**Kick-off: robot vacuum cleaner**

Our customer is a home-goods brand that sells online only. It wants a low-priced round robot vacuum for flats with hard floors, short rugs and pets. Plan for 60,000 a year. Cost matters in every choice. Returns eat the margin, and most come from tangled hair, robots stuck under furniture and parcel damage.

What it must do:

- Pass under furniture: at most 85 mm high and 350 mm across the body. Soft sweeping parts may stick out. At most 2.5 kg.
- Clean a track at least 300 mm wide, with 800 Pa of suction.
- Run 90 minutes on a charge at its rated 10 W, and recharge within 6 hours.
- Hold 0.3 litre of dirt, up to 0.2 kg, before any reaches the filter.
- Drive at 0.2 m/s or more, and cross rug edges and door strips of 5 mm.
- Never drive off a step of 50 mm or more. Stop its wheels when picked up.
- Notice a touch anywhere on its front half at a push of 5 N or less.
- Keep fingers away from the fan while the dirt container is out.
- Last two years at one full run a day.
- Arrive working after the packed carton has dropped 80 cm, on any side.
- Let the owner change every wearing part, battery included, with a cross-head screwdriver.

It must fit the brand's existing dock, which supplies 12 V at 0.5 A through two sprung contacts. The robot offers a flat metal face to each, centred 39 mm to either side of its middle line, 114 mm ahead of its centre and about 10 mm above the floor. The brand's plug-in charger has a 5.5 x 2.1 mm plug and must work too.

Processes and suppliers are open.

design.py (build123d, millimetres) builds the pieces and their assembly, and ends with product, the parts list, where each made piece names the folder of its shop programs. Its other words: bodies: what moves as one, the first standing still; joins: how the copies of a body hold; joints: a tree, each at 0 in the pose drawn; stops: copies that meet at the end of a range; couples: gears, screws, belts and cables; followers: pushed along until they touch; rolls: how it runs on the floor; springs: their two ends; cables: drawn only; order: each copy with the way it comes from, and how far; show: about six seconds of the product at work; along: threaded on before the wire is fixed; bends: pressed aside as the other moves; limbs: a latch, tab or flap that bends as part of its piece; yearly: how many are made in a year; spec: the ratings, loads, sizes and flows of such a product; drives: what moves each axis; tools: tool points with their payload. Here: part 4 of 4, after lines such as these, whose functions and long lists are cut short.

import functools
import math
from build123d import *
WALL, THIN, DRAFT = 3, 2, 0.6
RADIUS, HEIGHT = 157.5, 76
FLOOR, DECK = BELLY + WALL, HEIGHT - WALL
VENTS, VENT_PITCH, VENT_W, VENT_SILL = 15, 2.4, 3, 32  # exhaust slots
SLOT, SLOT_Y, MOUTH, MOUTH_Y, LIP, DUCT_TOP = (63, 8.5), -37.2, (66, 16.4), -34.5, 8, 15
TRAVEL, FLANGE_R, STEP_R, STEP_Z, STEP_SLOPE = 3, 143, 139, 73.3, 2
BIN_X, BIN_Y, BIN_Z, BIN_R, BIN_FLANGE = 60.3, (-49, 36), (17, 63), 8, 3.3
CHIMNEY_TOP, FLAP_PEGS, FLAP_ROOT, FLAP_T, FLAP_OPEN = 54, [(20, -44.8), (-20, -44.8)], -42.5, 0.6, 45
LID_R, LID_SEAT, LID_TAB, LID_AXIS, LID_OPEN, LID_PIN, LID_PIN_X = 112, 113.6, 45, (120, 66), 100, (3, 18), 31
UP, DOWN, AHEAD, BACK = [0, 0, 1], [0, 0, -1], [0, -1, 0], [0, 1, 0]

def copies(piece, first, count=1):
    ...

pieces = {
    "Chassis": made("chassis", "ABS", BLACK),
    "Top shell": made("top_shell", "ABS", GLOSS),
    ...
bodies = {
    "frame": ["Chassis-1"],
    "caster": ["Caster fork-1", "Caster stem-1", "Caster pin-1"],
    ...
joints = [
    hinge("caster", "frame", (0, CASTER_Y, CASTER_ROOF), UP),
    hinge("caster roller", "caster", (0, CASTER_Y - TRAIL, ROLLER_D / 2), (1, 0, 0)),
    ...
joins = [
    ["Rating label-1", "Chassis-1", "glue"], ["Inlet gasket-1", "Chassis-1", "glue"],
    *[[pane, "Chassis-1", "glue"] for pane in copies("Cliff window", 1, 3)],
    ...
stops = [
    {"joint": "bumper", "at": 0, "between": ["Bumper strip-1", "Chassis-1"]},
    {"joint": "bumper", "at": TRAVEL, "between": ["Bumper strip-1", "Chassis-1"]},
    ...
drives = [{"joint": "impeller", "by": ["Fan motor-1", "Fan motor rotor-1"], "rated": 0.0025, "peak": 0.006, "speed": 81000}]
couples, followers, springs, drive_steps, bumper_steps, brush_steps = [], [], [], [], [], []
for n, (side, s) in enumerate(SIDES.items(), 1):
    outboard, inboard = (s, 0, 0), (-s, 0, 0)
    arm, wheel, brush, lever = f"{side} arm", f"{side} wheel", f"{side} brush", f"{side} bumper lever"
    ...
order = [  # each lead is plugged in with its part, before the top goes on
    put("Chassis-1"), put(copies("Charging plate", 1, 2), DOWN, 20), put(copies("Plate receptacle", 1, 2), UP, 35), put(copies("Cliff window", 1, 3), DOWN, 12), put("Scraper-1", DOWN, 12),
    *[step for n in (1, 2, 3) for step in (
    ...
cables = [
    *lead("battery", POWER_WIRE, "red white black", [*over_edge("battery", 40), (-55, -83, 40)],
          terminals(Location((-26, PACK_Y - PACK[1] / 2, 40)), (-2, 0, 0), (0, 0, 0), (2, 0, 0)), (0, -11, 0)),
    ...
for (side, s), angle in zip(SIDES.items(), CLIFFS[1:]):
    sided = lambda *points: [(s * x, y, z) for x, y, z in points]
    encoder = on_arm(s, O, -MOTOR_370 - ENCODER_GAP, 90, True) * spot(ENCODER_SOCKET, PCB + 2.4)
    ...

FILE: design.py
product = {
    "name": "Robot vacuum cleaner",
    "yearly": 60000,
    "pieces": pieces,
    "bodies": bodies,
    "joints": joints,
    "joins": joins,
    "stops": stops,
    "couples": couples,
    "followers": followers,
    "limbs": [{"name": "inlet flap", "of": "Inlet flap-1", "box": [[-SLOT[0], FLAP_ROOT + 0.1, CHIMNEY_TOP - 1], [SLOT[0], SLOT_Y + SLOT[1], CHIMNEY_TOP + 2]],
               "at": [0, FLAP_ROOT + 0.1, CHIMNEY_TOP + FLAP_T], "axis": [1, 0, 0], "range": [0, FLAP_OPEN]}],  # suction lifts it; it curls over its length
    "bends": [[tuft, "Scraper-1"] for tuft in copies("Bristle tuft", 1, 6)],
    "springs": springs,
    "drives": drives,
    "cables": cables,
    "order": order,
    "rolls": {"along": AHEAD, "wheels": [["left wheel", "Tyre-1"], ["right wheel", "Tyre-2"], ["caster roller", "Caster roller-1"]]},
    "tools": [{"on": "Dust bin-1", "at": [0, 0, BIN_Z[0] + THIN], "payload_kg": 0.2}],
    "show": [
        {"move": {"caster": 180, "left brush": 120, "right brush": 120, "impeller": 720, "inlet flap": FLAP_OPEN}, "seconds": 0.7},
        {"move": {"roll": 400, "left brush": 1080, "right brush": 1080, "impeller": 7200}, "seconds": 2, "steady": True},
        {"move": {"bumper": TRAVEL}, "seconds": 0.3},
        {"move": {"bumper": 0, "roll": 300, "caster": 0, "left brush": 1440, "right brush": 1440, "impeller": 10800}, "seconds": 1},
        {"move": {"inlet flap": 0, "lid": LID_OPEN}, "seconds": 0.9},
        {"move": {"bin handle": 90}, "seconds": 0.5},
        {"move": {"bin": 62}, "seconds": 0.9},
    ],
    "spec": {
        "size": [None, 2 * RADIUS, HEIGHT], "volts": 7.4, "watts": 10, "run_hours": 1.5,
        "grams": 2100,
        "flows": [{"of": "air", "bar": 0.008, "in": [0, SLOT_Y, FLOOR], "out": [0, RADIUS - 2, VENT_SILL + 8], "open": {"inlet flap": FLAP_OPEN}, "shut": {"inlet flap": 0}, "bore": 2.5}],
    },
}
